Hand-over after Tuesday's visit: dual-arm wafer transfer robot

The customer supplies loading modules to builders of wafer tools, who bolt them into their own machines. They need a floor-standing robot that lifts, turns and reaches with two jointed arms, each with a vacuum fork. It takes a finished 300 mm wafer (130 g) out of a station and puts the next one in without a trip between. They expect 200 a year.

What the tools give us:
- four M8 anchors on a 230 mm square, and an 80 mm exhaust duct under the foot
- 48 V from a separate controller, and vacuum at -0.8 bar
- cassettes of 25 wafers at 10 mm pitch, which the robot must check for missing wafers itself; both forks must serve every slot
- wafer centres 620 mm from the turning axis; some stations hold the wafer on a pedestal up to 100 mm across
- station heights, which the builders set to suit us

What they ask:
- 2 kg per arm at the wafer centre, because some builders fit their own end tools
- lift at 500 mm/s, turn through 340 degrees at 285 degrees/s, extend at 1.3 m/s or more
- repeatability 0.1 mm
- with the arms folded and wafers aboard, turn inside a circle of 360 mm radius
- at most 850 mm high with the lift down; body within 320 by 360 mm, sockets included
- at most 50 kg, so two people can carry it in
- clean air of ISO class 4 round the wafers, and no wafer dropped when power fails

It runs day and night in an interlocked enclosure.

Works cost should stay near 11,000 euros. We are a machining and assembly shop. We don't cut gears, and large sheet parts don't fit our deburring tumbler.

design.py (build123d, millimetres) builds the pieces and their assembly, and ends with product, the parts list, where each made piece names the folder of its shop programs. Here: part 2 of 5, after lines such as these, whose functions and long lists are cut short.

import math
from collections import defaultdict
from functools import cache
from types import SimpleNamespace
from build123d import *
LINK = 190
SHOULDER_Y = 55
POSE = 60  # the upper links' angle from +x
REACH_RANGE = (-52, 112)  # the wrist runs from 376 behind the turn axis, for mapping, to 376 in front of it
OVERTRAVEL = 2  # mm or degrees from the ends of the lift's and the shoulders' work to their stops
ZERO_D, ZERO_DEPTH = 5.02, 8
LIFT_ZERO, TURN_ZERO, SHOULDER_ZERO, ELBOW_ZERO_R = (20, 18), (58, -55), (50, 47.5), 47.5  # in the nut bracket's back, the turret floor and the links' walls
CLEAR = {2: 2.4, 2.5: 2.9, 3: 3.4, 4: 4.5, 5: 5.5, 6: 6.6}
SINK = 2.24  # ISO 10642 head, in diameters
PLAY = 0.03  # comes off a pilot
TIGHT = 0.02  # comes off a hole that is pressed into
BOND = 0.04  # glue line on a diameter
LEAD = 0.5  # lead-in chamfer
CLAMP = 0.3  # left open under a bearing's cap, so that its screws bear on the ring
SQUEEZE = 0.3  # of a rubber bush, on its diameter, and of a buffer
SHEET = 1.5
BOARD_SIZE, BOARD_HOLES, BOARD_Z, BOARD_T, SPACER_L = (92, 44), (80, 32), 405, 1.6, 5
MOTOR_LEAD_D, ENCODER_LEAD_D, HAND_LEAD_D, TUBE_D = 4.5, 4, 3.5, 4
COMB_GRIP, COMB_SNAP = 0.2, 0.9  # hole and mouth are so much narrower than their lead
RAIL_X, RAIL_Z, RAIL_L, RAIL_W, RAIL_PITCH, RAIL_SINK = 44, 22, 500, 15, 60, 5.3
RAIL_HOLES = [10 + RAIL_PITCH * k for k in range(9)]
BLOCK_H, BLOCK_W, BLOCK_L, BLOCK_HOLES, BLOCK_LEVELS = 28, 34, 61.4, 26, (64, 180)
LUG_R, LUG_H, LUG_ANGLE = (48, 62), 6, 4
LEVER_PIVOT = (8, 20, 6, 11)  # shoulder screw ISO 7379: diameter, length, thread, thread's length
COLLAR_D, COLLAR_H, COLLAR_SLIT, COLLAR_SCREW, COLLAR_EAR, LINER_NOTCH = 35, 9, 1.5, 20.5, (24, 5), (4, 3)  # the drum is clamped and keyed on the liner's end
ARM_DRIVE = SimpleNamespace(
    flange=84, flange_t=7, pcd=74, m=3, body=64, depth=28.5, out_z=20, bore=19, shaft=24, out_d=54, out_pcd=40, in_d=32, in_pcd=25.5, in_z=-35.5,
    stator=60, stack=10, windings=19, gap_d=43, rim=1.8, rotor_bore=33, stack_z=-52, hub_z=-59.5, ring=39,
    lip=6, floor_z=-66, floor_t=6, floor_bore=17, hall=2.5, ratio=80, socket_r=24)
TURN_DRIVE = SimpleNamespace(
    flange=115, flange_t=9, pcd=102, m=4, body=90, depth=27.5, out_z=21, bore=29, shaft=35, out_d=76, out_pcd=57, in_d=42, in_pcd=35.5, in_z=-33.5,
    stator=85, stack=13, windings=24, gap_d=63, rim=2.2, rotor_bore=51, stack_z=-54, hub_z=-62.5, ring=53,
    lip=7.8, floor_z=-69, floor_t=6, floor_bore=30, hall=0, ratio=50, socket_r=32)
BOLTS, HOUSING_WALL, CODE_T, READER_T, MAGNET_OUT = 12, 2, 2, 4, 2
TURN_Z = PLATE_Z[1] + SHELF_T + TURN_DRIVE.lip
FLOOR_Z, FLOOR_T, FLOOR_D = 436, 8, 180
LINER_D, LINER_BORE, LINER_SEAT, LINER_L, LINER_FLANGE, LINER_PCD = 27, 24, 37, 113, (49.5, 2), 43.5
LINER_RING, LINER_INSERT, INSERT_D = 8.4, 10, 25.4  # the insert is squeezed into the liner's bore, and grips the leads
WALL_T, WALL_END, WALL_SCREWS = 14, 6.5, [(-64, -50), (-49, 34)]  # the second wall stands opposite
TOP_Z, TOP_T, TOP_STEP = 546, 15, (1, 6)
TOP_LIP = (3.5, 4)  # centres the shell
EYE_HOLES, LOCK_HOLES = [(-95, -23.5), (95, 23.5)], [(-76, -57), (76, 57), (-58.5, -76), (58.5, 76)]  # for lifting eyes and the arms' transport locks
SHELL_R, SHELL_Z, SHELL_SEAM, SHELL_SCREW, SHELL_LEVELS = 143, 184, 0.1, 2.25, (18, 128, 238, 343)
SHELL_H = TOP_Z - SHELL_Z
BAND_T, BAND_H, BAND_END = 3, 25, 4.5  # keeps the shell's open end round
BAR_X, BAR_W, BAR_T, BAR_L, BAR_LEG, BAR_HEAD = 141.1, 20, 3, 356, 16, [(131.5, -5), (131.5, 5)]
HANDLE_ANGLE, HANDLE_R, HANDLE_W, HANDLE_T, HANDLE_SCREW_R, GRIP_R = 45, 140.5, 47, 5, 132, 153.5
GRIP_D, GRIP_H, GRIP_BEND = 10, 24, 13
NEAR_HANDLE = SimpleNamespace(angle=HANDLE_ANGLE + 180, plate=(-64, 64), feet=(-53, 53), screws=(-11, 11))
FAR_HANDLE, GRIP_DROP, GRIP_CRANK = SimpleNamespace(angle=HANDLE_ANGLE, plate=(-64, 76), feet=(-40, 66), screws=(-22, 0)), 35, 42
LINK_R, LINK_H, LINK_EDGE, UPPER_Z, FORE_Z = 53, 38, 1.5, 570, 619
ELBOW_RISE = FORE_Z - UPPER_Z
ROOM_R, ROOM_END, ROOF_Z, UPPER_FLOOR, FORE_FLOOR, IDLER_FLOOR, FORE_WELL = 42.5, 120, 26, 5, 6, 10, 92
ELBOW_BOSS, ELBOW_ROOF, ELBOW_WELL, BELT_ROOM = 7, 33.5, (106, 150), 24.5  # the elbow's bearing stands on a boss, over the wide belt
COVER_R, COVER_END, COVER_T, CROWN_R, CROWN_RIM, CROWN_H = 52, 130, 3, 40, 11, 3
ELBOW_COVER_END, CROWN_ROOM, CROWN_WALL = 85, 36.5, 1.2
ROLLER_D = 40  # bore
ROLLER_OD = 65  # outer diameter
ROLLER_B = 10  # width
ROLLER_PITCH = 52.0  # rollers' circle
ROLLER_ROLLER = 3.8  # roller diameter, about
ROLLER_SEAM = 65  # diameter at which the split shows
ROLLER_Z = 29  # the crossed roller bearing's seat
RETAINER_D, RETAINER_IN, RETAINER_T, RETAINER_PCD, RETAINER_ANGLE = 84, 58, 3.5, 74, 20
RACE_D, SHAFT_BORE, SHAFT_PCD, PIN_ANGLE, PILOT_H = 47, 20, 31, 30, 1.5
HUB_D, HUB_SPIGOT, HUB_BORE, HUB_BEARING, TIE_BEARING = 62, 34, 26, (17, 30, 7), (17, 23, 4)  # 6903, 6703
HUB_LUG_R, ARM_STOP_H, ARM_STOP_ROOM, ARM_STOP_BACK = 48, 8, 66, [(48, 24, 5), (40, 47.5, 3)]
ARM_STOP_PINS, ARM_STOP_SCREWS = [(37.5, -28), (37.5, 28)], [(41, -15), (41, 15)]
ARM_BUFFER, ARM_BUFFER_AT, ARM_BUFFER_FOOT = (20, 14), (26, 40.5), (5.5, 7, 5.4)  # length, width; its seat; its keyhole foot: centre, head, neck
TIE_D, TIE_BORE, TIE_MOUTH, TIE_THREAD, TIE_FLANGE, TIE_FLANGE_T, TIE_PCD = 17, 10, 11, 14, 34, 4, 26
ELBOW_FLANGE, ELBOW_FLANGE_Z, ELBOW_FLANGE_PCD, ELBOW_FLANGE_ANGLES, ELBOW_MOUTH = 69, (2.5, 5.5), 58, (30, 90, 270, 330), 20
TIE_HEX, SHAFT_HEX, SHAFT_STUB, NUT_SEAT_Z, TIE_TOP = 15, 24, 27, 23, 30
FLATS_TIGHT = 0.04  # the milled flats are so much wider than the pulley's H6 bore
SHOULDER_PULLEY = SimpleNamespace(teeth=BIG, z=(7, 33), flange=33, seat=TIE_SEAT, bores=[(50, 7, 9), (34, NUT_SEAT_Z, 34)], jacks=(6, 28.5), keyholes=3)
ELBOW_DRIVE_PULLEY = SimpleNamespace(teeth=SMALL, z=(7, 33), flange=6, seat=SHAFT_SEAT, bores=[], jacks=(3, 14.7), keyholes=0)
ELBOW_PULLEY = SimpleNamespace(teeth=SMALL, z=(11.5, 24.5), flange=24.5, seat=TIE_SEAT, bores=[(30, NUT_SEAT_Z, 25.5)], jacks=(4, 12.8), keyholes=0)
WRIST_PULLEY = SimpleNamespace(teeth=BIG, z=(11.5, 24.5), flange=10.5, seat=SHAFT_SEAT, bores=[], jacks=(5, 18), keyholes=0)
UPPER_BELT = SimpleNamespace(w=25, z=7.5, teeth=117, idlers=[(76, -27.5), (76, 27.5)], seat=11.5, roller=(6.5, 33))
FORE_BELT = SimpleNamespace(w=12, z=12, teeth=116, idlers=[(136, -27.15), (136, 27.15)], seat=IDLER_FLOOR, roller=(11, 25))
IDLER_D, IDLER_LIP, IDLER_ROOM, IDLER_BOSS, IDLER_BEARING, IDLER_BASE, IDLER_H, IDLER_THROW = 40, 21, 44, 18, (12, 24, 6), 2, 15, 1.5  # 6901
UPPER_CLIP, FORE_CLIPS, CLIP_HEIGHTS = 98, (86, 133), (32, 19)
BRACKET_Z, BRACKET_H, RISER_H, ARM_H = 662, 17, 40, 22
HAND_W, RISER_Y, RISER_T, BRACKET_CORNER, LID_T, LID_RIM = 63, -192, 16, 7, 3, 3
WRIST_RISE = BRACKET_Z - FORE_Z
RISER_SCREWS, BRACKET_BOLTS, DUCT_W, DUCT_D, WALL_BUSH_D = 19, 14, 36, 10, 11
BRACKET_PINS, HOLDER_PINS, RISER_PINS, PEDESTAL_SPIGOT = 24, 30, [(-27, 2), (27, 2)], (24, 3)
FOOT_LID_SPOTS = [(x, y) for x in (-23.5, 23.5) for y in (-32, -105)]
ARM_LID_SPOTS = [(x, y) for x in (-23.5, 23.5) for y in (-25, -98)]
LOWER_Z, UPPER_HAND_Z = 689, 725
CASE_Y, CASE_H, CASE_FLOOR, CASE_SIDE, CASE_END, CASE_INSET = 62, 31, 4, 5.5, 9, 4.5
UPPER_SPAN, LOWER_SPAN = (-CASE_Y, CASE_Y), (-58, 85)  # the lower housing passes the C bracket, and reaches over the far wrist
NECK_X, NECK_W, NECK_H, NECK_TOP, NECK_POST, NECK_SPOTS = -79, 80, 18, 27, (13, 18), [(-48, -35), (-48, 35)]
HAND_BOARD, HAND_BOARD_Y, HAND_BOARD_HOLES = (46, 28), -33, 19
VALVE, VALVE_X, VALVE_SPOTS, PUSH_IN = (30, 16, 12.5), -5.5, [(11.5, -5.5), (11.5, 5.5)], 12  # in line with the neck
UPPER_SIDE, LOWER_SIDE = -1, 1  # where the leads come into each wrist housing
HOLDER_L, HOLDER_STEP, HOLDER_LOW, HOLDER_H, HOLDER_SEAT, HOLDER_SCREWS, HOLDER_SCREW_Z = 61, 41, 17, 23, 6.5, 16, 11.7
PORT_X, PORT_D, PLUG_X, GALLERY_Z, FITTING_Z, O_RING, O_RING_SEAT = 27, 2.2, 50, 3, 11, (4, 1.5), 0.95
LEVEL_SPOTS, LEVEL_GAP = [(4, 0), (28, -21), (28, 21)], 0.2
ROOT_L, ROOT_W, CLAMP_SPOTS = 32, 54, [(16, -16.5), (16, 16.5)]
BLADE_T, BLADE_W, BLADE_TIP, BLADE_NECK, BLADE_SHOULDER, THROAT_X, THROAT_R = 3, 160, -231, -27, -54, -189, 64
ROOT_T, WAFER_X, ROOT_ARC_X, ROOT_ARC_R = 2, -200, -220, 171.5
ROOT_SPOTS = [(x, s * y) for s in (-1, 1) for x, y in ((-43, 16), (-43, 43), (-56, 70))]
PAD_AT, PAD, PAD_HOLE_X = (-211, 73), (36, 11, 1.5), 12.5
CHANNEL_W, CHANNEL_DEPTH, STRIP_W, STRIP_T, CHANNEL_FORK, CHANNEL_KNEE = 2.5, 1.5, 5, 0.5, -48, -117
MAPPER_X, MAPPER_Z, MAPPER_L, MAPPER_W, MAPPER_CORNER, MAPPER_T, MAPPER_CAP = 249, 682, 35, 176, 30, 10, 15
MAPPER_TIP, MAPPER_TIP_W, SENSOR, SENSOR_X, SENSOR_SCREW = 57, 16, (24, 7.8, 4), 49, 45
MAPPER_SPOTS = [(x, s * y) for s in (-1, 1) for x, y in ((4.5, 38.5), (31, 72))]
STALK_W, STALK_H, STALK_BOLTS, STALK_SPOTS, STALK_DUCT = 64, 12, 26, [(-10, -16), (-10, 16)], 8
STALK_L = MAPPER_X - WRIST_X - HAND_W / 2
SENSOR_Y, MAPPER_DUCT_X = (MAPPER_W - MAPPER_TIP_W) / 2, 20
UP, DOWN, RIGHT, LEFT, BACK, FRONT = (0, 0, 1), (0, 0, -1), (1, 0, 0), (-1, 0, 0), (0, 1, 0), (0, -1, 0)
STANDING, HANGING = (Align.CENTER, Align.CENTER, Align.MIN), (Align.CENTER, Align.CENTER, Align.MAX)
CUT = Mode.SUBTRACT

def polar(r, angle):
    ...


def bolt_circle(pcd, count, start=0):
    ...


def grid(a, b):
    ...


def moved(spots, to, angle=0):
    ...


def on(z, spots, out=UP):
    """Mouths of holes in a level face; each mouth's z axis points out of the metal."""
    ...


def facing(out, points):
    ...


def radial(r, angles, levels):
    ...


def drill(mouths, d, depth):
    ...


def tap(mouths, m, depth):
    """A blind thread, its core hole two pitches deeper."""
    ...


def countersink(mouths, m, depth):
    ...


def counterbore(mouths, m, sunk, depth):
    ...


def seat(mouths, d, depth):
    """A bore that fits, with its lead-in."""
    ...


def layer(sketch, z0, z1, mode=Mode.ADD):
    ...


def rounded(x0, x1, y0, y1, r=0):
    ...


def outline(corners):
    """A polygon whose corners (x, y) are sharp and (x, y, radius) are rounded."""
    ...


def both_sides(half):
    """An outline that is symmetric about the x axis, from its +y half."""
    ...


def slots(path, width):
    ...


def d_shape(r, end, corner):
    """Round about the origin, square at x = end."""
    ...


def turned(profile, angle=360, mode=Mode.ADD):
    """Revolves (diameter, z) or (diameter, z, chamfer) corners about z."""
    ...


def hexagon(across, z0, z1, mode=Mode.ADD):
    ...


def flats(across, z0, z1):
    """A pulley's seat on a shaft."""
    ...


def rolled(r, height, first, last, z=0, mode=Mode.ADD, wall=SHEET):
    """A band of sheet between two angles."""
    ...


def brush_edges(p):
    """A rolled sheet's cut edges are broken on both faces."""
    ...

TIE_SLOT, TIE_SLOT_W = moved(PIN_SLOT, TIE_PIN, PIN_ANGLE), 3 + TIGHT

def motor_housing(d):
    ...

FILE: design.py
def rotor_hub(d):
    with BuildPart() as p:
        top, collar, rotor, shoulder = d.in_z + 4, d.rotor_bore + 4, d.rotor_bore - BOND, d.stack_z + d.stack + MAGNET_OUT
        turned([(d.bore, d.hub_z, 0.3), (rotor, d.hub_z, LEAD), (rotor, shoulder), (collar, shoulder), (collar, top, LEAD),
                (d.in_d + PLAY, top, LEAD), (d.in_d + PLAY, d.in_z), (d.bore, d.in_z)])
        drill(on(d.in_z, bolt_circle(d.in_pcd, 6)), 3.2, d.in_z - d.hub_z)
    return p.part


def make_arm_motor_housing():
    return motor_housing(ARM_DRIVE)


def make_turn_motor_housing():
    return motor_housing(TURN_DRIVE)


def make_arm_rotor_hub():
    return rotor_hub(ARM_DRIVE)


def make_turn_rotor_hub():
    return rotor_hub(TURN_DRIVE)


# ================================================================ turret
FLOOR_PILOT = TURN_Z + TURN_DRIVE.out_z - FLOOR_Z
LINER_SPOTS = bolt_circle(LINER_PCD, 3, 15)
WALL_SPAN, WALL_WAY = math.dist(*WALL_SCREWS), Vector(*WALL_SCREWS[1]) - Vector(*WALL_SCREWS[0])
WALL_SPOTS = WALL_SCREWS + moved(WALL_SCREWS, (0, 0), 180)
WALL_PINS = [tuple(s * (Vector(*WALL_SCREWS[0]) + WALL_WAY / 2))[:2] for s in (1, -1)]


def make_turret_floor():
    with BuildPart() as p:
        Cylinder(FLOOR_D / 2, FLOOR_T, align=STANDING)
        drill(on(0, [(0, 0)], DOWN), TURN_DRIVE.out_d + PLAY, FLOOR_PILOT)
        seat(on(FLOOR_T, [(0, 0)]), LINER_SEAT, FLOOR_T)
        drill(on(FLOOR_T, bolt_circle(TURN_DRIVE.out_pcd, BOLTS)), CLEAR[4], FLOOR_T)
        drill(on(FLOOR_T, LINER_SPOTS), 3, FLOOR_T)
        layer(Rot(0, 0, 90) * outline(both_sides([polar(r, LUG_ANGLE) for r in LUG_R])), -LUG_H, 0)
        countersink(on(0, WALL_SPOTS, DOWN), 5, FLOOR_T)
        drill(on(FLOOR_T, WALL_PINS), 4 + TIGHT, FLOOR_T)
        drill(on(FLOOR_T, [TURN_ZERO]), ZERO_D, FLOOR_T)
    return p.part


def make_cable_liner():
    with BuildPart() as p:
        pilot, (d, t) = LINER_SEAT - 0.1, LINER_FLANGE
        turned([(LINER_BORE, -LINER_L), (LINER_D, -LINER_L, 0.3), (LINER_D, -5), (pilot, -5, LEAD), (pilot, 0), (d, 0), (d, t), (LINER_BORE, t, 2)])
        drill(on(t, LINER_SPOTS), CLEAR[3], t)
        layer(rounded(0, LINER_D, -LINER_NOTCH[0] / 2, LINER_NOTCH[0] / 2), -LINER_L, LINER_NOTCH[1] - LINER_L, CUT)
    return p.part


WALL_H = TOP_Z - FLOOR_Z - FLOOR_T


def make_turret_wall():
    """Lies flat: y runs up the robot. A dowel in each edge centres and clocks the top plate."""
    with BuildPart() as p:
        half = WALL_SPAN / 2
        layer(rounded(-half - WALL_END, half + WALL_END, 0, WALL_H), -WALL_T / 2, WALL_T / 2)
        layer(rounded(16 - half, half - 16, 20, WALL_H - 20, 15), -WALL_T, WALL_T, CUT)
        for y, out in ((0, FRONT), (WALL_H, BACK)):
            tap(facing(out, [(x, y, 0) for x in (-half, half)]), 5, 14)
            drill(facing(out, [(0, y, 0)]), 4 - TIGHT, 8)
    return p.part


SHOULDERS = [(0, -SHOULDER_Y), (0, SHOULDER_Y)]
SHOULDER_STOPS = (REACH_RANGE[0] - OVERTRAVEL, REACH_RANGE[1] + OVERTRAVEL)
LUG_TURN = 180 - sum(SHOULDER_STOPS) / 2  # from the link to the hub's lug, which at mid-range points away from its block
BAR_SPOTS = [(s * x, y) for s in (-1, 1) for x, y in BAR_HEAD]


def handle_screws(h):
    return [(HANDLE_SCREW_R, t) for t in h.screws]


def at_shoulders(spots):
    """Points under the far link, and their mirror images under the near one."""
    return [(x, s * y) for x, y in moved(spots, SHOULDERS[1], POSE) for s in (-1, 1)]


def make_top_plate():
    with BuildPart() as p:
        rim, top, step, lip = 2 * SHELL_R, 2 * (SHELL_R - TOP_STEP[0]), TOP_T - TOP_STEP[1], 2 * (SHELL_R - SHEET) - 0.1
        turned([(0, 0), (rim, 0), (rim, step), (top, step), (top, TOP_T), (0, TOP_T)])
        with BuildSketch() as ring:  # open for the seam bars
            Circle(lip / 2)
            Circle(lip / 2 - TOP_LIP[0], mode=CUT)
            Rectangle(rim, BAR_W + 2, mode=CUT)
        layer(ring.sketch, -TOP_LIP[1], 0)
        turned([(214, 0), (254, 0), (254, 10), (214, 10)], mode=CUT)  # lightens the rim
        seat(on(0, SHOULDERS, DOWN), ARM_DRIVE.body + PLAY, TOP_T)
        tap(on(0, [q for s in SHOULDERS for q in moved(bolt_circle(ARM_DRIVE.pcd, BOLTS), s)], DOWN), 3, 9)
        counterbore(on(TOP_T, WALL_SPOTS), 5, 6, TOP_T)
        drill(on(0, WALL_PINS, DOWN), 4 + TIGHT, 7)
        tap(on(TOP_T, at_shoulders(ARM_STOP_SCREWS)), 5, 9.5)
        drill(on(TOP_T, at_shoulders(ARM_STOP_PINS)), 6 - TIGHT, 7)
        drill(on(TOP_T, at_shoulders([(SHOULDER_ZERO[0], -SHOULDER_ZERO[1])])), ZERO_D, ZERO_DEPTH)
        counterbore(on(TOP_T, BAR_SPOTS), 3, 6, TOP_T)
        drill(on(TOP_T, EYE_HOLES), 8, TOP_T)
        tap(on(TOP_T, LOCK_HOLES), 5, 9)
        drill(on(TOP_T, [q for h in (NEAR_HANDLE, FAR_HANDLE) for q in moved(handle_screws(h), (0, 0), h.angle)]), 5, TOP_T)
    return p.part


def buffer_foot(squeeze=0):
    centre, head, neck = ARM_BUFFER_FOOT
    with BuildSketch() as s:
        add(rounded(-1, centre, -(neck + squeeze) / 2, (neck + squeeze) / 2))
        with Locations((centre, 0)):
            Circle((head + squeeze) / 2)
    return s.sketch


def make_shoulder_stop():
    with BuildPart() as p:
        face = ARM_BUFFER_AT[0]
        layer(outline(both_sides(ARM_STOP_BACK + [(face, ARM_STOP_BACK[1][1])])), 0, ARM_STOP_H)
        drill(on(ARM_STOP_H, [(0, 0)]), ARM_STOP_ROOM, ARM_STOP_H)
        for at in both_sides([ARM_BUFFER_AT]):
            layer(Pos(*at) * buffer_foot(), 0, ARM_STOP_H, CUT)
        drill(on(ARM_STOP_H, ARM_STOP_PINS), 6 + TIGHT, ARM_STOP_H)
        countersink(on(ARM_STOP_H, ARM_STOP_SCREWS), 5, ARM_STOP_H)
    return p.part


def make_shoulder_buffer():
    with BuildPart() as p:
        length, width = ARM_BUFFER
        layer(rounded(-length, 0, -width / 2, width / 2, 1), 0, ARM_STOP_H)
        layer(buffer_foot(SQUEEZE), 0, ARM_STOP_H)
    return p.part


BAR_SCREWS = radial(BAR_X / math.cos(math.radians(SHELL_SCREW)), (-SHELL_SCREW, SHELL_SCREW), [SHELL_Z + z - TOP_Z for z in SHELL_LEVELS])


def make_seam_bar():
    with BuildPart() as p:
        x, inner = BAR_X, BAR_X - BAR_T
        section = outline([(x, -BAR_L), (x, 0, 2 * BAR_T), (x - BAR_LEG, 0), (x - BAR_LEG, -BAR_T), (inner, -BAR_T, BAR_T), (inner, -BAR_L)])
        extrude(Plane.XZ * section, BAR_W / 2, both=True)
        drill(on(0, BAR_HEAD), 3, BAR_T)
        drill(BAR_SCREWS, 3, BAR_T + 1)
    return p.part


def make_shell_half():
    with BuildPart() as p:
        rolled(SHELL_R, SHELL_H, SHELL_SEAM, 180 - SHELL_SEAM)
        brush_edges(p)
        drill(radial(SHELL_R, (SHELL_SCREW, 180 - SHELL_SCREW), SHELL_LEVELS), CLEAR[3], 2 * SHEET)
    return p.part


BAND_R = SHELL_R - SHEET - BOND / 2


def make_shell_band():
    with BuildPart() as p:
        rolled(BAND_R, BAND_H, BAND_END, 180 - BAND_END, wall=BAND_T)
    return p.part


def handle_plate(h):
    layer(rounded(HANDLE_R - HANDLE_W / 2, HANDLE_R + HANDLE_W / 2, *h.plate, 7), 0, HANDLE_T)
    drill(on(HANDLE_T, handle_screws(h)), CLEAR[5], HANDLE_T)


def grip_feet(h):
    return [(GRIP_R, t) for t in h.feet]


def handle_grip(corners, out):
    """A bent rod, tapped in both ends."""
    with BuildPart() as p:
        with BuildLine() as path:
            FilletPolyline(*corners, radius=GRIP_BEND)
        with BuildSketch(Location(corners[0])):
            Circle(GRIP_D / 2)
        sweep(path=path.line)
        tap(facing(out, [corners[0], corners[-1]]), 5, 8.5)
    return p.part


def make_near_handle_plate():
    with BuildPart() as p:
        handle_plate(NEAR_HANDLE)
        drill(on(HANDLE_T, grip_feet(NEAR_HANDLE)), CLEAR[5], HANDLE_T)
    return p.part


def make_far_handle_plate():
    with BuildPart() as p:
        handle_plate(FAR_HANDLE)
        countersink(on(HANDLE_T, grip_feet(FAR_HANDLE)), 5, HANDLE_T)
    return p.part


NEAR_GRIP = [(0, y, z) for y, way in zip(NEAR_HANDLE.feet, (1, -1)) for z in (0, GRIP_H)[::way]]
FAR_GRIP = [(x, y, z) for y, way in zip(FAR_HANDLE.feet, (1, -1)) for x, z in ((0, 0), (0, -GRIP_DROP), (GRIP_CRANK, -GRIP_DROP))[::way]]


def make_near_grip():
    return handle_grip(NEAR_GRIP, DOWN)


def make_far_grip():
    return handle_grip(FAR_GRIP, UP)


# ================================================================ arms
ARM_DRIVE_Z = TOP_Z - ARM_DRIVE.flange_t
HUB_H = UPPER_Z - ARM_DRIVE_Z - ARM_DRIVE.out_z
TIE_JOURNAL, TIE_SEAT_BORE = TIE_D - TIGHT / 2, TIE_BEARING[1] - TIGHT / 2
SHAFT_SPOTS, SHAFT_PIN = bolt_circle(SHAFT_PCD, 6), polar(SHAFT_PCD / 2, PIN_ANGLE)
RETAINER_SPOTS = bolt_circle(RETAINER_PCD, 6, RETAINER_ANGLE)
ELBOW_ZEROS = [polar(ELBOW_ZERO_R, s * 2 * POSE) for s in (-1, 1)]  # one pair serves the near arm, the other the far one
ELBOW_FLANGE_SPOTS = [polar(ELBOW_FLANGE_PCD / 2, a) for a in ELBOW_FLANGE_ANGLES]


def from_far_end(shape):
    """The underside of a link is its upper side turned end for end."""
    return Pos(LINK, 0) * Rot(0, 0, 180) * shape


def cover_spots(end):
    return [(-46.5, 0)] + [(x, y) for x in (16, end - 24) for y in (-46.5, 46.5)]


def link_body(p, lower_end, boss=0):
    """Outline, cover rebates and the crossed roller bearing's seat, which both links share."""
    top = LINK_H + boss
    layer(slots([(0, 0), (LINK, 0)], 2 * LINK_R), 0, LINK_H)
    chamfer(p.edges().group_by(Axis.Z)[-1], LINK_EDGE)
    if boss:
        with Locations((LINK, 0, LINK_H)):
            Cylinder(RETAINER_D / 2, boss, align=STANDING)
    layer(rounded(-2 * LINK_R, COVER_END + 0.2, -2 * LINK_R, 2 * LINK_R), LINK_H - COVER_T, LINK_H, CUT)
    layer(from_far_end(rounded(-2 * LINK_R, lower_end + 0.2, -2 * LINK_R, 2 * LINK_R)), 0, COVER_T, CUT)
    tap(on(LINK_H - COVER_T, cover_spots(COVER_END)) + on(COVER_T, moved(cover_spots(lower_end), (LINK, 0), 180), DOWN), 3, 7)
    seat(on(top, [(LINK, 0)]), ROLLER_OD, LINK_H - ROLLER_Z)
    drill(on(top, [(LINK, 0)]), RETAINER_IN, top - (ELBOW_ROOF if boss else ROOF_Z))
    tap(on(top, moved(RETAINER_SPOTS, (LINK, 0))), 3, 7.5)


def belt_room(floor, idlers):
    """The pocket under a link's upper cover, with a bay for each idler."""
    layer(d_shape(ROOM_R, ROOM_END, 11), floor, LINK_H, CUT)
    drill(on(LINK_H, idlers), IDLER_ROOM, LINK_H - floor)


def make_upper_link():
    with BuildPart() as p:
        link_body(p, ELBOW_COVER_END, ELBOW_BOSS)
        belt_room(UPPER_FLOOR, UPPER_BELT.idlers)
        screws_at = moved(UPPER_BELT.idlers, (IDLER_THROW, 0))
        with Locations(*on(UPPER_FLOOR, screws_at)):
            Cylinder(IDLER_BOSS / 2, UPPER_BELT.seat - UPPER_FLOOR, align=STANDING)
        drill(on(UPPER_BELT.seat, screws_at), 5, UPPER_BELT.seat)
        layer(from_far_end(d_shape(ROOM_R, LINK - ELBOW_WELL[0], 11)), 0, ELBOW_FLANGE_Z[1], CUT)  # the elbow tie's ledge
        layer(rounded(*ELBOW_WELL, -ROOM_R, ROOM_R, 11), 0, ELBOW_ROOF, CUT)
        layer(slots([(ELBOW_WELL[1], 0), (LINK, 0)], 2 * BELT_ROOM), 0, ELBOW_ROOF, CUT)
        seat(on(0, [(0, 0)], DOWN), HUB_SPIGOT, UPPER_FLOOR)
        drill(on(UPPER_FLOOR, bolt_circle(ARM_DRIVE.out_pcd, BOLTS)), CLEAR[3], UPPER_FLOOR)
        drill(on(UPPER_FLOOR, [(UPPER_CLIP, 0)]), 4, UPPER_FLOOR)
        tap(on(ELBOW_FLANGE_Z[1], moved(ELBOW_FLANGE_SPOTS, (LINK, 0)), DOWN), 4, 8.5)
        drill(on(LINK_H - COVER_T, both_sides([SHOULDER_ZERO])), ZERO_D, LINK_H - COVER_T)  # under the cover
        drill(on(LINK_H, moved(ELBOW_ZEROS, (LINK, 0))), ZERO_D, ZERO_DEPTH)
    return p.part


def shaft_flange(floor):
    """Where a joint's shaft is screwed on from below: pilot, cable way, bolt circle and dowel hole."""
    seat(on(0, [(0, 0)], DOWN), ROLLER_D + PLAY, PILOT_H)
    drill(on(floor, [(0, 0)]), SHAFT_BORE, floor)
    drill(on(floor, SHAFT_SPOTS), CLEAR[4], floor)
    drill(on(floor, [SHAFT_PIN]), 3 + TIGHT, floor)


def make_forearm():
    with BuildPart() as p:
        link_body(p, COVER_END)
        belt_room(IDLER_FLOOR, moved(FORE_BELT.idlers, (LINK, 0), 180))
        layer(d_shape(ROOM_R, 42, 11), FORE_FLOOR, LINK_H, CUT)
        layer(from_far_end(d_shape(ROOM_R, LINK - FORE_WELL, 11)), 0, ROOF_Z, CUT)
        shaft_flange(FORE_FLOOR)
        drill(on(LINK_H - COVER_T, ELBOW_ZEROS), ZERO_D, LINK_H - COVER_T)  # under the cover
        drill(on(IDLER_FLOOR, moved(FORE_BELT.idlers, (LINK - IDLER_THROW, 0), 180)), 5, IDLER_FLOOR)
        drill(on(IDLER_FLOOR, [(FORE_CLIPS[0], 0)]), 4, IDLER_FLOOR)
        tap(on(ROOF_Z, [(FORE_CLIPS[1], 0)], DOWN), 4, 6)
    return p.part


def link_cover(end):
    with BuildPart() as p:
        layer(d_shape(COVER_R, end, 5), 0, COVER_T)
        extrude(Pos(0, 0, COVER_T) * d_shape(CROWN_R, end - CROWN_RIM, 9), CROWN_H, taper=45)
        layer(d_shape(CROWN_ROOM, end - CROWN_RIM - CROWN_R + CROWN_ROOM, 7), 0, COVER_T + CROWN_H - CROWN_WALL, CUT)  # room for the leads' coils
        countersink(on(COVER_T, cover_spots(end)), 3, COVER_T)
    return p.part


def make_link_cover():
    return link_cover(COVER_END)


def make_elbow_cover():
    return link_cover(ELBOW_COVER_END)


HUB_TOP = 4  # of the spigot, above the link's underside
LUG_FLANK = moved([(ARM_BUFFER_AT[0] - ARM_BUFFER[0], -y) for y in (0, 2 * HUB_LUG_R)], (0, 0), LUG_TURN + SHOULDER_STOPS[0])  # at its stop it lies flat on a buffer


def make_shoulder_hub():
    with BuildPart() as p:
        spigot, pilot, top, bore = HUB_SPIGOT - PLAY, ARM_DRIVE.shaft + 5 - PLAY, HUB_H + HUB_TOP, HUB_BEARING[1] - TIGHT / 2
        turned([(HUB_BORE, -0.8), (pilot, -0.8, 0.3), (pilot, 0), (HUB_D, 0, LEAD), (HUB_D, HUB_H), (spigot, HUB_H), (spigot, top, LEAD),
                (bore, top, 0.3), (bore, top - HUB_BEARING[2]), (HUB_BORE, top - HUB_BEARING[2])])
        with BuildSketch() as lug:  # under the link's round end
            add(outline(both_sides(LUG_FLANK)))
            Circle(HUB_LUG_R, mode=Mode.INTERSECT)
            Circle(HUB_D / 2 + LEAD)
            fillet([v for v in lug.vertices() if 0 < v.X < HUB_D / 2 + LEAD], 3.2)
            Circle(HUB_D / 2 - 5, mode=CUT)
        layer(lug.sketch, HUB_H - ARM_STOP_H, HUB_H)
        drill(on(HUB_H, bolt_circle(ARM_DRIVE.out_pcd, BOLTS)), CLEAR[3], HUB_H)
    return p.part


def make_bearing_ring():
    with BuildPart() as p:
        proud = ROLLER_Z + ROLLER_B - LINK_H
        turned([(ROLLER_OD + 0.1, CLAMP, 0.3), (RETAINER_D, CLAMP), (RETAINER_D, RETAINER_T, LEAD), (RETAINER_IN, RETAINER_T, 0.3), (RETAINER_IN, proud), (ROLLER_OD + 0.1, proud)])
        countersink(on(RETAINER_T, RETAINER_SPOTS), 3, RETAINER_T)
    return p.part


def shaft_top(rise):
    return rise + PILOT_H - CLAMP  # short of the pilot's floor, so that the screws clamp the bearing


def shaft_holes(top):
    tap(on(top, SHAFT_SPOTS), 4, 12)
    drill(on(top, [SHAFT_PIN]), 3 - TIGHT, 8)


def joint_shaft(rise, pulley, race_z, bore):
    """From the seat of its pulley, through the crossed roller bearing, to the next link; bore: its inside from the top down."""
    top, low, high, stub = shaft_top(rise), pulley.flange, pulley.z[1], SHAFT_STUB
    turned([(SHAFT_BORE, low, LEAD), (stub, low, LEAD), (stub, high), (RACE_D, high), (RACE_D, race_z), (ROLLER_D, race_z), (ROLLER_D, top, LEAD), *bore])
    flats(SHAFT_HEX + FLATS_TIGHT, low, high)
    shaft_holes(top)


def make_elbow_shaft():
    with BuildPart() as p:
        top = shaft_top(ELBOW_RISE)
        under = top - TIE_BEARING[2]
        joint_shaft(ELBOW_RISE, ELBOW_DRIVE_PULLEY, ROLLER_Z + ELBOW_BOSS,
                    [(TIE_SEAT_BORE, top, 0.3), (TIE_SEAT_BORE, under), (SHAFT_BORE + 1, under), (SHAFT_BORE + 1, under - 2), (SHAFT_BORE, under - 2)])
    return p.part


def make_wrist_shaft():
    with BuildPart() as p:
        joint_shaft(WRIST_RISE, WRIST_PULLEY, ROLLER_Z, [(SHAFT_BORE, shaft_top(WRIST_RISE), LEAD)])
    return p.part


def spacer(rise):
    with BuildPart() as p:
        h, bore, d = rise - ROLLER_Z - ROLLER_B, ROLLER_D + 0.05, RETAINER_IN - 1
        turned([(bore, 0, 0.3), (RACE_D, 0), (RACE_D, 0.5), (d, 0.5), (d, h, LEAD), (bore, h, 0.3)])
    return p.part


def make_elbow_spacer():  # its rim roofs the bearing
    return spacer(ELBOW_RISE - ELBOW_BOSS)


def make_wrist_spacer():
    return spacer(WRIST_RISE)


def key_outline(key):
    width, length, _ = key
    return slots([((width - length) / 2, 0), ((length - width) / 2, 0)], width)


def key_place(key, d, z):
    """The floor of a keyseat on the +x side of a shaft."""
    return Plane(origin=(d / 2 - key[2], 0, z), x_dir=UP, z_dir=RIGHT).location


def keyseat(key, d, z):
    extrude(key_place(key, d, z) * key_outline(key), key[0], dir=RIGHT, mode=CUT)


def keyway_to(key, d):
    return d / 2 - key[2] + key[0] + 0.2


def keyway(key, d, height):
    layer(rounded(0, keyway_to(key, d), -key[0] / 2, key[0] / 2), 0, height, CUT)


TIE_RELIEF = 1.6
SHOULDER_TIE_Z = ARM_DRIVE_Z + ARM_DRIVE.floor_z - ARM_DRIVE.floor_t - TIE_FLANGE_T
SHOULDER_TIE_RISE, ELBOW_TIE_RISE = UPPER_Z - SHOULDER_TIE_Z, ELBOW_RISE - ELBOW_FLANGE_Z[0]  # up to the underside of the link round its pulley

SHOULDER_TIE_SEAT, ELBOW_TIE_SEAT = SHOULDER_TIE_RISE + SHOULDER_PULLEY.bores[0][2], ELBOW_TIE_RISE + ELBOW_PULLEY.z[0]


def tie(rise, pulley_seat, foot):
    """A hollow post from its flange to a still pulley; its bearing slides on."""
    end, top = rise + NUT_SEAT_Z - 0.5, rise + TIE_TOP
    turned([*foot, (TIE_JOURNAL, end, 1), (TIE_THREAD - 1.4, end), (TIE_THREAD - 1.4, end + TIE_RELIEF), (TIE_THREAD, end + TIE_RELIEF),
            (TIE_THREAD, top, 0.6), (TIE_BORE, top, 0.6), (TIE_BORE, top / 2), (TIE_MOUTH, top / 2 - 0.18)])
    flats(TIE_HEX + FLATS_TIGHT, pulley_seat, end)


def make_shoulder_tie():
    with BuildPart() as p:
        d = TIE_FLANGE - PLAY
        tie(SHOULDER_TIE_RISE, SHOULDER_TIE_SEAT, [(TIE_MOUTH, 0, 1), (d, 0, 0.3), (d, TIE_FLANGE_T, 0.3), (TIE_JOURNAL, TIE_FLANGE_T)])
        drill(on(TIE_FLANGE_T, bolt_circle(TIE_PCD, 6)), CLEAR[3], TIE_FLANGE_T)
        layer(slots(TIE_SLOT, TIE_SLOT_W), 0, TIE_FLANGE_T, CUT)  # the housing's bore centres the tie, and its dowel clocks it
    return p.part


def make_elbow_tie():  # its bearing centres it before its screws are tightened
    with BuildPart() as p:
        (low, high), d = ELBOW_FLANGE_Z, TIE_D + 1.5
        t, under = high - low, shaft_top(ELBOW_RISE) - TIE_BEARING[2] - CLAMP - low
        tie(ELBOW_TIE_RISE, ELBOW_TIE_SEAT, [(TIE_MOUTH, 0, (ELBOW_MOUTH - TIE_MOUTH) / 2), (ELBOW_FLANGE, 0, 0.3), (ELBOW_FLANGE, t, 0.3), (d, t), (d, under), (TIE_JOURNAL, under)])
        drill(on(t, ELBOW_FLANGE_SPOTS), CLEAR[4], t)
    return p.part


def make_idler_eccentric():
    with BuildPart() as p:
        journal, base = IDLER_BEARING[0] + TIGHT / 2, 15
        turned([(0, 0), (base, 0, 0.3), (base, IDLER_BASE), (journal, IDLER_BASE), (journal, IDLER_H, 0.3), (0, IDLER_H)])
        drill(on(IDLER_H, [(IDLER_THROW, 0)]), CLEAR[5], IDLER_H)
        drill(on(IDLER_H, [(-4, 0)]), 2, 4)  # a pin turns it
    return p.part


def idler_roller(belt):
    """As large as the small pulley; z = 0 is its eccentric's seat."""
    with BuildPart() as p:
        (low, high), lip, bore = (z - belt.seat for z in belt.roller), IDLER_BASE + 2 * IDLER_BEARING[2], IDLER_BEARING[1] - TIGHT / 2
        turned([(bore, low, LEAD), (IDLER_D, low, LEAD), (IDLER_D, high, LEAD), (IDLER_LIP, high), (IDLER_LIP, lip), (bore, lip)])
    return p.part


def make_wide_idler():
    return idler_roller(UPPER_BELT)


def make_narrow_idler():
    return idler_roller(FORE_BELT)


# ================================================================ hands
FOOT_END = RISER_Y + SHOULDER_Y
ARM_END = RISER_Y + CASE_Y
FOOT_FLOOR, ARM_FLOOR = 6, 7


def foot_lid_outline(play=0):
    return Rot(0, 0, -90) * d_shape(HAND_W / 2 - LID_RIM - play, -FOOT_END - RISER_T - 1 - play, 4)


def make_bracket_foot():
    with BuildPart() as p:
        riser = FOOT_END + RISER_T / 2
        layer(Rot(0, 0, -90) * d_shape(HAND_W / 2, -FOOT_END, BRACKET_CORNER), 0, BRACKET_H)
        layer(foot_lid_outline(), BRACKET_H - LID_T, BRACKET_H, CUT)
        drill(on(BRACKET_H, [(0, 0)]), 44, BRACKET_H - FOOT_FLOOR)  # cable duct
        layer(rounded(-DUCT_W / 2, DUCT_W / 2, riser + 16, 0, 7), FOOT_FLOOR, BRACKET_H, CUT)
        layer(slots([(0, riser + 1), (0, riser + 30)], DUCT_D + 4), FOOT_FLOOR, BRACKET_H, CUT)
        shaft_flange(FOOT_FLOOR)
        tap(on(BRACKET_H - LID_T, FOOT_LID_SPOTS), 3, 7)
        counterbore(on(0, [(x, riser) for x in (-RISER_SCREWS, RISER_SCREWS)], DOWN), 5, BRACKET_H - 8, BRACKET_H)
        drill(on(BRACKET_H, moved(RISER_PINS, (0, riser))), 3 + TIGHT, 5)
    return p.part


def lid(sketch, spots):
    with BuildPart() as p:
        layer(sketch, 0, LID_T)
        countersink(on(LID_T, spots), 3, LID_T)
    return p.part


def make_foot_lid():
    return lid(foot_lid_outline(0.2), FOOT_LID_SPOTS)


def make_riser():
    with BuildPart() as p:
        w, t, screws = HAND_W / 2, RISER_T / 2, [(-RISER_SCREWS, 0), (RISER_SCREWS, 0)]
        layer(outline([(-w, -t, BRACKET_CORNER), (w, -t, BRACKET_CORNER), (w, t, 3), (-w, t, 3)]), 0, RISER_H)
        drill(on(RISER_H, [(0, 0)]), DUCT_D + 1, RISER_H)
        tap(on(0, screws, DOWN) + on(RISER_H, screws), 5, 10)
        drill(on(0, RISER_PINS, DOWN) + on(RISER_H, RISER_PINS), 3 - TIGHT, 7)
    return p.part


def arm_lid_outline(play=0):
    w = HAND_W / 2 - LID_RIM - play
    return outline([(-w, ARM_END + LID_RIM + play, 4), (w, ARM_END + LID_RIM + play, 4), (w, -play), (-w, -play)])


ARM_Z = BRACKET_Z + BRACKET_H + RISER_H
BOLT_Z = 8.5  # of the bracket's bolts, above the wrist housing's underside


def make_bracket_arm():
    with BuildPart() as p:
        w, riser, ledge = HAND_W / 2, ARM_END + RISER_T / 2, ARM_H - LID_T
        layer(outline([(-w, ARM_END, BRACKET_CORNER), (w, ARM_END, BRACKET_CORNER), (w, 0), (-w, 0)]), 0, ARM_H)
        layer(arm_lid_outline(), ledge, ARM_H, CUT)
        layer(rounded(-DUCT_W / 2, DUCT_W / 2, riser + 12, -16, 7), ARM_FLOOR, ARM_H, CUT)  # cable duct
        layer(slots([(0, riser + 2), (0, 10)], DUCT_D + 4), ARM_FLOOR, ARM_H, CUT)
        drill(on(ARM_H, [(0, riser)]), DUCT_D, ARM_H)
        counterbore(on(ledge, [(x, riser) for x in (-RISER_SCREWS, RISER_SCREWS)]), 5, ledge - 8, ledge)
        tap(on(ledge, ARM_LID_SPOTS), 3, 7)
        tap(facing(BACK, [(x, 0, UPPER_HAND_Z + BOLT_Z - ARM_Z) for x in (-BRACKET_BOLTS, BRACKET_BOLTS)]), 5, 12.5)
        drill(facing(BACK, [(x, 0, UPPER_HAND_Z + BOLT_Z - ARM_Z) for x in (-BRACKET_PINS, BRACKET_PINS)]), 4 - TIGHT, 8)
        drill(on(0, moved(RISER_PINS, (0, riser)), DOWN), 3 + TIGHT, 5)
    return p.part


def make_arm_lid():
    return lid(arm_lid_outline(0.2), ARM_LID_SPOTS)


PEDESTAL_H = LOWER_Z - BRACKET_Z
PEDESTAL_PIN = polar(SHAFT_PCD / 2, 180 - PIN_ANGLE)  # clocks the lower hand


def make_pedestal():
    with BuildPart() as p:
        d, pilot, spigot, top = RETAINER_IN - 1, ROLLER_D + PLAY, PEDESTAL_SPIGOT[0] - PLAY, PEDESTAL_H + PEDESTAL_SPIGOT[1]
        turned([(pilot, 0, LEAD), (d, 0, LEAD), (d, PEDESTAL_H, LEAD), (spigot, PEDESTAL_H), (spigot, top, 0.3), (SHAFT_BORE, top, LEAD), (SHAFT_BORE, PILOT_H), (pilot, PILOT_H)])
        drill(on(PEDESTAL_H, SHAFT_SPOTS), CLEAR[4], PEDESTAL_H)
        drill(on(PEDESTAL_H, [SHAFT_PIN]), 3 + TIGHT, PEDESTAL_H)
        drill(on(PEDESTAL_H, [PEDESTAL_PIN]), 3 - TIGHT, 7.5)
    return p.part


def case_outline(span):
    return rounded(-HAND_W / 2, HAND_W / 2, *span, 5)


def case_spots(span):
    return [(s * (HAND_W / 2 - CASE_INSET), y) for s in (-1, 1) for y in (span[0] + CASE_INSET, span[1] - CASE_INSET)]


HAND_BOARD_SPOTS = [(-HAND_BOARD_HOLES, 0), (HAND_BOARD_HOLES, 0)]
NECK_ROOM = (NECK_X + 14, CASE_SIDE - HAND_W / 2 - CASE_END, -28, 28)
STALK_Z = MAPPER_Z + MAPPER_T - LOWER_Z


def wrist_housing(span, side):
    """The box with its neck, which carries the blade holder."""
    w, n = HAND_W / 2, NECK_W / 2
    layer(case_outline(span), 0, CASE_H)
    layer(outline(both_sides([(NECK_X, n, 3), (-w, n, 10), (-w, n + 11), (0, n + 11)])), 0, NECK_H)
    for s in (-1, 1):
        y0, y1 = sorted((s * n, s * (n - NECK_POST[1])))
        layer(rounded(NECK_X, NECK_X + NECK_POST[0], y0, y1, 3), NECK_H, NECK_TOP)
    layer(rounded(CASE_SIDE - w, w - CASE_SIDE, span[0] + CASE_END, span[1] - CASE_END, 6.5), CASE_FLOOR, CASE_H, CUT)
    layer(rounded(*NECK_ROOM, 6.5), CASE_FLOOR, NECK_H, CUT)
    drill(facing(LEFT, [(NECK_X, 0, FITTING_Z)]), WALL_BUSH_D, -NECK_X - w + CASE_SIDE)  # the vacuum tube's way
    tap(facing(LEFT, [(NECK_X, y, HOLDER_SCREW_Z) for y in (-HOLDER_SCREWS, HOLDER_SCREWS)]), 4, 9.5)
    tap(on(CASE_H, case_spots(span)), 3, 7)
    tap(on(NECK_H, NECK_SPOTS), 3, 9)
    drill(facing(LEFT, [(NECK_X, y, HOLDER_SCREW_Z) for y in (-HOLDER_PINS, HOLDER_PINS)]), 4 - TIGHT, 8)
    drill(on(CASE_FLOOR, moved(VALVE_SPOTS, (VALVE_X, 0)) + moved(HAND_BOARD_SPOTS, (0, side * HAND_BOARD_Y))), 3, CASE_FLOOR)


def make_upper_wrist_housing():
    with BuildPart() as p:
        wrist_housing(UPPER_SPAN, UPPER_SIDE)
        drill(facing(FRONT, [(0, -CASE_Y, FITTING_Z)]), WALL_BUSH_D, CASE_END)
        for s in (-1, 1):  # two bolts to the bracket, and the key's way to them
            drill(facing((0, s, 0), [(x, s * CASE_Y, BOLT_Z) for x in (-BRACKET_BOLTS, BRACKET_BOLTS)]), CLEAR[5], CASE_END)
        drill(facing(FRONT, [(x, -CASE_Y, BOLT_Z) for x in (-BRACKET_PINS, BRACKET_PINS)]), 4 + TIGHT, 6)
    return p.part


def make_lower_wrist_housing():
    with BuildPart() as p:
        wrist_housing(LOWER_SPAN, LOWER_SIDE)
        with Locations((0, SHOULDER_Y)):  # the floor lies flat on the pedestal
            seat(on(0, [(0, 0)], DOWN), PEDESTAL_SPIGOT[0], CASE_FLOOR)
            drill(on(CASE_FLOOR, SHAFT_SPOTS), CLEAR[4], CASE_FLOOR)
            drill(on(CASE_FLOOR, [PEDESTAL_PIN]), 3 + TIGHT, CASE_FLOOR)
        drill(facing(RIGHT, [(HAND_W / 2, y, STALK_Z + STALK_H / 2) for y in (-STALK_BOLTS, STALK_BOLTS)]), 4, CASE_SIDE)
        drill(facing(RIGHT, [(HAND_W / 2, 0, STALK_Z + 4.5)]), 6, CASE_SIDE)
    return p.part


def make_upper_wrist_lid():
    return lid(case_outline(UPPER_SPAN), case_spots(UPPER_SPAN))


def make_lower_wrist_lid():
    return lid(case_outline(LOWER_SPAN), case_spots(LOWER_SPAN))


def make_neck_lid():
    with BuildPart() as p:
        h, x, y = NECK_TOP - NECK_H, NECK_X + NECK_POST[0] + 0.3, NECK_W / 2 - NECK_POST[1] - 0.3
        layer(outline(both_sides([(NECK_X + 0.3, y), (x, y, 3.2), (x, NECK_W / 2 + 1), (-HAND_W / 2 - 0.3, NECK_W / 2 + 1)])), 0, h)
        layer(rounded(NECK_ROOM[0] + 3, *NECK_ROOM[1:], 6.5), 0, h - 2, CUT)
        countersink(on(h, NECK_SPOTS), 3, h)
    return p.part


def make_hand_board():
    with BuildPart() as p:
        Box(*HAND_BOARD, BOARD_T, align=STANDING)
        drill(on(BOARD_T, HAND_BOARD_SPOTS), 3.2, BOARD_T)
    return p.part


HOLDER_GRIP = 8  # under the heads of the holder's two screws
HOLDER_FLOOR = HOLDER_SEAT - LEVEL_GAP


def make_blade_holder():
    with BuildPart() as p:
        n = NECK_W / 2
        layer(outline(both_sides([(0, n - 4), (4, n), (HOLDER_L, n)])), 0, HOLDER_LOW)
        layer(outline(both_sides([(HOLDER_STEP, n - 3), (HOLDER_STEP + 3, n), (HOLDER_L, n)])), HOLDER_LOW, HOLDER_H)
        layer(rounded(-10, ROOT_L, -ROOT_W / 2, ROOT_W / 2, 3.2), HOLDER_FLOOR, HOLDER_LOW, CUT)
        drill(on(HOLDER_FLOOR, CLAMP_SPOTS), 4, HOLDER_FLOOR)
        drill(on(HOLDER_FLOOR, LEVEL_SPOTS), 5, HOLDER_FLOOR)
        drill(facing(RIGHT, [(HOLDER_L, y, HOLDER_SCREW_Z) for y in (-HOLDER_PINS, HOLDER_PINS)]), 4 + TIGHT, 6)
        counterbore(facing(LEFT, [(ROOT_L, y, HOLDER_SCREW_Z) for y in (-HOLDER_SCREWS, HOLDER_SCREWS)]), 4, HOLDER_L - ROOT_L - HOLDER_GRIP, HOLDER_L - ROOT_L)
        # Vacuum passes from the fitting by a plugged shaft and gallery to an O-ring under the blade
        rear, shaft, port = facing(RIGHT, [(HOLDER_L, 0, GALLERY_Z)]), on(HOLDER_H, [(PLUG_X, 0)]), on(HOLDER_FLOOR, [(PORT_X, 0)])
        drill(rear, 3.3, HOLDER_L - PORT_X + 5)
        drill(rear, 4, 5.5)
        drill(shaft, 3.3, HOLDER_H - GALLERY_Z)
        drill(shaft, 4, 7.5)
        drill(facing(RIGHT, [(HOLDER_L, 0, FITTING_Z)]), 4.2, HOLDER_L - PLUG_X)
        drill(facing(RIGHT, [(HOLDER_L, 0, FITTING_Z)]), 5, 5.5)
        drill(port, 2, HOLDER_FLOOR - GALLERY_Z)
        drill(port, O_RING[0] + 2 * O_RING[1], O_RING_SEAT)
    return p.part


ROOT_FIT = (ROOT_L - 0.1, ROOT_W / 2 - 0.1, 3.5)


def make_clamp_plate():
    with BuildPart() as p:
        t = HOLDER_LOW - HOLDER_SEAT - BLADE_T - ROOT_T
        layer(outline(both_sides([(0, ROOT_FIT[1]), ROOT_FIT])), 0, t)
        countersink(on(t, CLAMP_SPOTS), 4, t)
    return p.part


def blade_outline():
    w = BLADE_W / 2
    half = [ROOT_FIT, (BLADE_NECK, ROOT_FIT[1], 7), (BLADE_SHOULDER, w, 5), (BLADE_TIP, w, 5), (BLADE_TIP, THROAT_R, 5), (THROAT_X, THROAT_R)]
    with BuildSketch() as s:
        add(outline(both_sides(half)))
        with Locations((THROAT_X, 0)):
            Circle(THROAT_R, mode=CUT)
    return s.sketch


def channel(width):
    x, y = PAD_AT
    with BuildSketch() as s:
        add(slots([(PORT_X, 0), (CHANNEL_FORK, 0), (CHANNEL_KNEE, y), (x + PAD_HOLE_X, y)], width))
        add(slots([(CHANNEL_FORK, 0), (CHANNEL_KNEE, -y), (x + PAD_HOLE_X, -y)], width))
    return s.sketch


def make_blade():
    with BuildPart() as p:
        layer(blade_outline(), 0, BLADE_T)
        layer(channel(CHANNEL_W), BLADE_T - CHANNEL_DEPTH, BLADE_T, CUT)
        layer(channel(STRIP_W + 0.3), BLADE_T - STRIP_T, BLADE_T, CUT)
        for s in (-1, 1):
            layer(Pos(PAD_AT[0], s * PAD_AT[1]) * rounded(-PAD[0] / 2, PAD[0] / 2, -PAD[1] / 2, PAD[1] / 2, 3), BLADE_T - STRIP_T, BLADE_T, CUT)
        drill(on(BLADE_T, [(PORT_X, 0)]), PORT_D, BLADE_T)
        drill(on(BLADE_T, CLAMP_SPOTS), CLEAR[4], BLADE_T)
        drill(on(BLADE_T, ROOT_SPOTS), 2, BLADE_T)
    return p.part


def make_channel_strip():
    with BuildPart() as p:
        layer(channel(STRIP_W), 0, STRIP_T)
        layer(rounded(BLADE_TIP, PAD_AT[0] + PAD[0] / 2, -BLADE_W, BLADE_W), 0, STRIP_T, CUT)
    return p.part


def make_root_plate():
    with BuildPart() as p:
        layer(blade_outline(), 0, ROOT_T)
        drill(on(ROOT_T, [(ROOT_ARC_X, 0)]), 2 * ROOT_ARC_R, ROOT_T)
        drill(on(ROOT_T, CLAMP_SPOTS), CLEAR[4], ROOT_T)
        countersink(on(ROOT_T, ROOT_SPOTS), 2, ROOT_T)
    return p.part


def make_vacuum_pad():
    """Of a carbon-filled, static-dissipative grade, bonded with conductive glue to a bare seat in the blade."""
    with BuildPart() as p:
        l, w, t = PAD[0] / 2 - 0.05, PAD[1] / 2 - 0.05, PAD[2]
        layer(rounded(-l, l, -w, w, 3), 0, t)
        layer(slots([(-PAD_HOLE_X, 0), (PAD_HOLE_X, 0)], 6), t - 0.5, t, CUT)
        drill(on(t, [(PAD_HOLE_X, 0)]), PORT_D, t)
    return p.part


def make_mapper_stalk():
    with BuildPart() as p:
        layer(rounded(-STALK_L, 0, -STALK_W / 2, STALK_W / 2, 2), 0, STALK_H)
        layer(rounded(-STALK_L - 1, 1, -STALK_DUCT / 2, STALK_DUCT / 2), 0, STALK_DUCT, CUT)
        counterbore(facing(RIGHT, [(0, y, STALK_H / 2) for y in (-STALK_BOLTS, STALK_BOLTS)]), 4, STALK_L - 7, STALK_L)
        countersink(on(STALK_H, STALK_SPOTS), 4, STALK_H)
    return p.part


def make_mapper_base():
    with BuildPart() as p:
        w, inner, tongue = MAPPER_W / 2, MAPPER_W / 2 - MAPPER_TIP_W, STALK_W / 2 - 2
        layer(outline(both_sides([(0.5 - STALK_L, tongue, 3), (0, tongue, 6.5), (0, w, MAPPER_CORNER), (MAPPER_TIP, w, 2), (MAPPER_TIP, inner, 2), (MAPPER_L, inner, 3.2)])), 0, MAPPER_T)
        for y in (-SENSOR_Y, SENSOR_Y):
            layer(slots([(MAPPER_DUCT_X, y / 2), (MAPPER_DUCT_X, y), (MAPPER_TIP + 5, y)], SENSOR[1] + 0.2), MAPPER_T - SENSOR[2], MAPPER_T, CUT)
        drill(on(MAPPER_T, MAPPER_SPOTS + [(SENSOR_SCREW, -SENSOR_Y), (SENSOR_SCREW, SENSOR_Y)]), 3, MAPPER_T)
        drill(on(MAPPER_T, STALK_SPOTS), 4, MAPPER_T)
    return p.part


def make_mapper_cap():
    with BuildPart() as p:
        layer(outline(both_sides([(0, MAPPER_W / 2, MAPPER_CORNER), (MAPPER_L, MAPPER_W / 2, 2)])), 0, MAPPER_CAP)
        layer(slots([(MAPPER_DUCT_X, 6 - SENSOR_Y), (MAPPER_DUCT_X, SENSOR_Y - 6)], 16), 0, MAPPER_CAP - 2, CUT)  # room for the sensors' leads
        layer(rounded(-1, MAPPER_DUCT_X, -STALK_DUCT / 2, STALK_DUCT / 2), 0, STALK_DUCT, CUT)
        countersink(on(MAPPER_CAP, MAPPER_SPOTS), 3, MAPPER_CAP)
    return p.part


def make_sensor_cover():
    """Lies on a tip of the mapper's base, against the cap; the sensor's screw holds both."""
    with BuildPart() as p:
        w = MAPPER_TIP_W / 2
        layer(outline(both_sides([(MAPPER_L + 0.2, w), (MAPPER_TIP, w, 2)])), 0, SHEET)
        drill(on(SHEET, [(SENSOR_SCREW, 0)]), CLEAR[3], SHEET)
    return p.part


# ================================================================ standard parts and bought units
HEADS = {"ISO4762": {2.5: 4.5, 3: 5.5, 4: 7, 5: 8.5, 6: 10}, "ISO7380": {3: 5.7, 4: 7.6, 5: 9.5}}
KEYS = {"ISO4762": {2.5: 2, 3: 2.5, 4: 3, 5: 4, 6: 5}, "ISO7380": {3: 2, 4: 2.5, 5: 3}, "ISO10642": {2: 1.3, 3: 2, 4: 2.5, 5: 3}, "ISO4026": {4: 2, 5: 2.5, 8: 4}}
CAP, BUTTON, SUNK, GRUB = "ISO4762", "ISO7380", "ISO10642", "ISO4026"
SCREW_NAMES = {CAP: "Cap screw", BUTTON: "Button screw", SUNK: "Countersunk screw", GRUB: "Set screw"}


def make_screw(kind, m, length):
    with BuildPart() as p:
        top = {CAP: m, BUTTON: 0.55 * m}.get(kind, 0)
        head = {SUNK: [(m, (1 - SINK) * m / 2), (SINK * m, 0)], GRUB: [(m, 0)]}.get(kind)
        if kind in HEADS:
            d = HEADS[kind][m]
            head = [(m, 0), (d, 0)] + ([(d, top, 0.1 * m)] if kind == CAP else [(d, 0.1 * m), (0.8 * d, 0.36 * m), (0.45 * d, top)])
        turned([(0, -length), (m, -length, 0.1 * m), *head, (0, top)])
        hexagon(KEYS[kind][m], top - 0.45 * m, top, CUT)
    return p.part


def make_low_head_screw():
    with BuildPart() as p:
        turned([(0, -8), (3, -8, 0.3), (3, 0), (6, 0), (6, 0.8, 0.2), (0, 0.8)])
        hexagon(1.5, -1, 0.8, CUT)
    return p.part


def make_shoulder_screw():
    with BuildPart() as p:
        d, length, m, thread_l = LEVER_PIVOT
        top = length + 5.5
        turned([(0, -thread_l), (m, -thread_l, 0.6), (m, -2.6), (4.6, -2.6), (4.6, 0), (d - TIGHT, 0, 0.2), (d - TIGHT, length), (13, length), (13, top, 0.5), (0, top)])
        hexagon(4, top - 3.3, top, CUT)
    return p.part


def make_nut(m, across, height):
    with BuildPart() as p:
        hexagon(across, 0, height)
        drill(on(height, [(0, 0)]), m, height)
    return p.part


def make_ring(bore, outside, height, edge=0):
    with BuildPart() as p:
        c = (edge,) if edge else ()
        turned([(bore, 0, *c * bool(bore)), (outside, 0, *c), (outside, height, *c), (bore, height, *c * bool(bore))])
    return p.part


def make_bearing_rings(size, share=0.32):
    bore, outside, width = size
    split = bore + share * (outside - bore)
    return make_ring(bore, split, width, 0.2), make_ring(split + 0.2, outside, width, 0.2)


def make_roller_outer_ring():
    p, h, c = ROLLER_PITCH / 2, ROLLER_ROLLER * 0.707, ROLLER_B / 2
    with BuildPart() as ring:
        with BuildSketch(Plane.XZ):
            with BuildLine():  # the V is the rollers' track
                Polyline((p + 0.25, 0), (ROLLER_OD / 2, 0), (ROLLER_OD / 2, ROLLER_B), (p + 0.25, ROLLER_B), (p + 0.25, c + h), (p + 0.25 + h, c), (p + 0.25, c - h), close=True)
            make_face()
        revolve(axis=Axis.Z)
        chamfer(ring.edges().filter_by(GeomType.CIRCLE).group_by(SortBy.RADIUS)[-1], ROLLER_B * 0.05)
        with BuildSketch(Plane.XZ):
            with Locations((ROLLER_SEAM / 2, c)):
                Rectangle(0.8, ROLLER_B * 0.04)
        revolve(axis=Axis.Z, mode=Mode.SUBTRACT)
    return ring.part


def make_roller_inner_ring():
    p, h, c = ROLLER_PITCH / 2, ROLLER_ROLLER * 0.707, ROLLER_B / 2
    with BuildPart() as ring:
        with BuildSketch(Plane.XZ):
            with BuildLine():
                Polyline((ROLLER_D / 2, 0), (p - 0.25, 0), (p - 0.25, c - h), (p, c - h), (p + h, c), (p, c + h), (p - 0.25, c + h), (p - 0.25, ROLLER_B), (ROLLER_D / 2, ROLLER_B), close=True)
            make_face()
        revolve(axis=Axis.Z)
        chamfer(ring.edges().filter_by(GeomType.CIRCLE).group_by(SortBy.RADIUS)[0], ROLLER_B * 0.05)
        with BuildSketch(Plane.XZ):
            with Locations((ROLLER_SEAM / 2, c)):
                Rectangle(0.8, ROLLER_B * 0.04)
        revolve(axis=Axis.Z, mode=Mode.SUBTRACT)
    return ring.part


def make_key(key):
    with BuildPart() as p:
        layer(key_outline(key), 0, key[0])
    return p.part


PALM_T, BARREL_END, BARREL_D = 1.6, 14, 4.2


def make_earth_terminal():
    with BuildPart() as p:
        layer(d_shape(4, 7, 1), 0, PALM_T)
        with Locations((BARREL_END - 4, 0, BARREL_D / 2)):
            Cylinder(BARREL_D / 2, 8, rotation=(0, 90, 0))
        drill(on(PALM_T, [(0, 0)]), 4.3, PALM_T)
    return p.part


def make_o_ring():
    with BuildPart() as p:
        Torus(sum(O_RING) / 2, O_RING[1] / 2)
    return p.part


def make_cable_bush(bore, hole, length):
    with BuildPart() as p:
        turned([(bore, -1, 0.4), (hole + 2, -1, 0.3), (hole + 2, 0), (hole + SQUEEZE, 0), (hole + SQUEEZE, length, 0.3), (bore, length)])
    return p.part


STUD_L = 8


def make_buffer(d, height, m):
    with BuildPart() as p:
        turned([(0, -STUD_L), (m, -STUD_L, 0.4), (m, 0), (d, 0), (d, height, 1), (0, height)])
    return p.part


CLIP_STUD = 4.5


def make_lead_clip(height):
    """Holds tube and cable abreast, so high over its floor."""
    with BuildPart() as p:
        turned([(0, -CLIP_STUD), (4, -CLIP_STUD, 0.4), (4, 0), (6, 0), (6, height - 3.8), (0, height - 3.8)])
        layer(rounded(-3, 3, -5.5, 5.5), height - 3.8, height + 2.3)
        extrude(Plane.YZ * slots([(-ABREAST, height), (ABREAST, height)], TUBE_D), 4, both=True, mode=CUT)
        layer(rounded(-4, 4, -2.5, 2.5), height, height + 3, CUT)
    return p.part


def make_liner_insert():
    with BuildPart() as p:
        turned([(0, 0), (INSERT_D, 0), (INSERT_D, LINER_INSERT, 1.2), (0, LINER_INSERT)])
        for name, angle in LINER_PLACES.items():
            drill(on(LINER_INSERT, [polar(LINER_RING, angle)]), LEAD_KINDS[name[1]][0] - COMB_GRIP, LINER_INSERT)
    return p.part


def rail_section(play):
    return outline(both_sides([(0, RAIL_W / 2 + play), (6, RAIL_W / 2 + play), (8, 5.5 + play), (10, 5.5 + play), (12, RAIL_W / 2 + play), (RAIL_W + play, RAIL_W / 2 + play)]))


def make_rail():
    """Runs along z; its underside is x = 0."""
    with BuildPart() as p:
        layer(rail_section(0), 0, RAIL_L)
        mouths = facing(RIGHT, [(RAIL_W, 0, z) for z in RAIL_HOLES])
        drill(mouths, CLEAR[4], RAIL_W)
        drill(mouths, 7.5, RAIL_SINK)
    return p.part


BLOCK_THREADS = facing(RIGHT, [(BLOCK_H, y, z) for y, z in grid(BLOCK_HOLES, BLOCK_HOLES)])


def make_rail_block():
    with BuildPart() as p:
        layer(rounded(4.3, BLOCK_H, -BLOCK_W / 2, BLOCK_W / 2), -19.7, 19.7)
        layer(rounded(4.8, BLOCK_H - 1, 0.5 - BLOCK_W / 2, BLOCK_W / 2 - 0.5), -BLOCK_L / 2, BLOCK_L / 2)  # end caps
        layer(rail_section(0.04), -BLOCK_L, BLOCK_L, CUT)
        drill(BLOCK_THREADS, 4, 5)
    return p.part
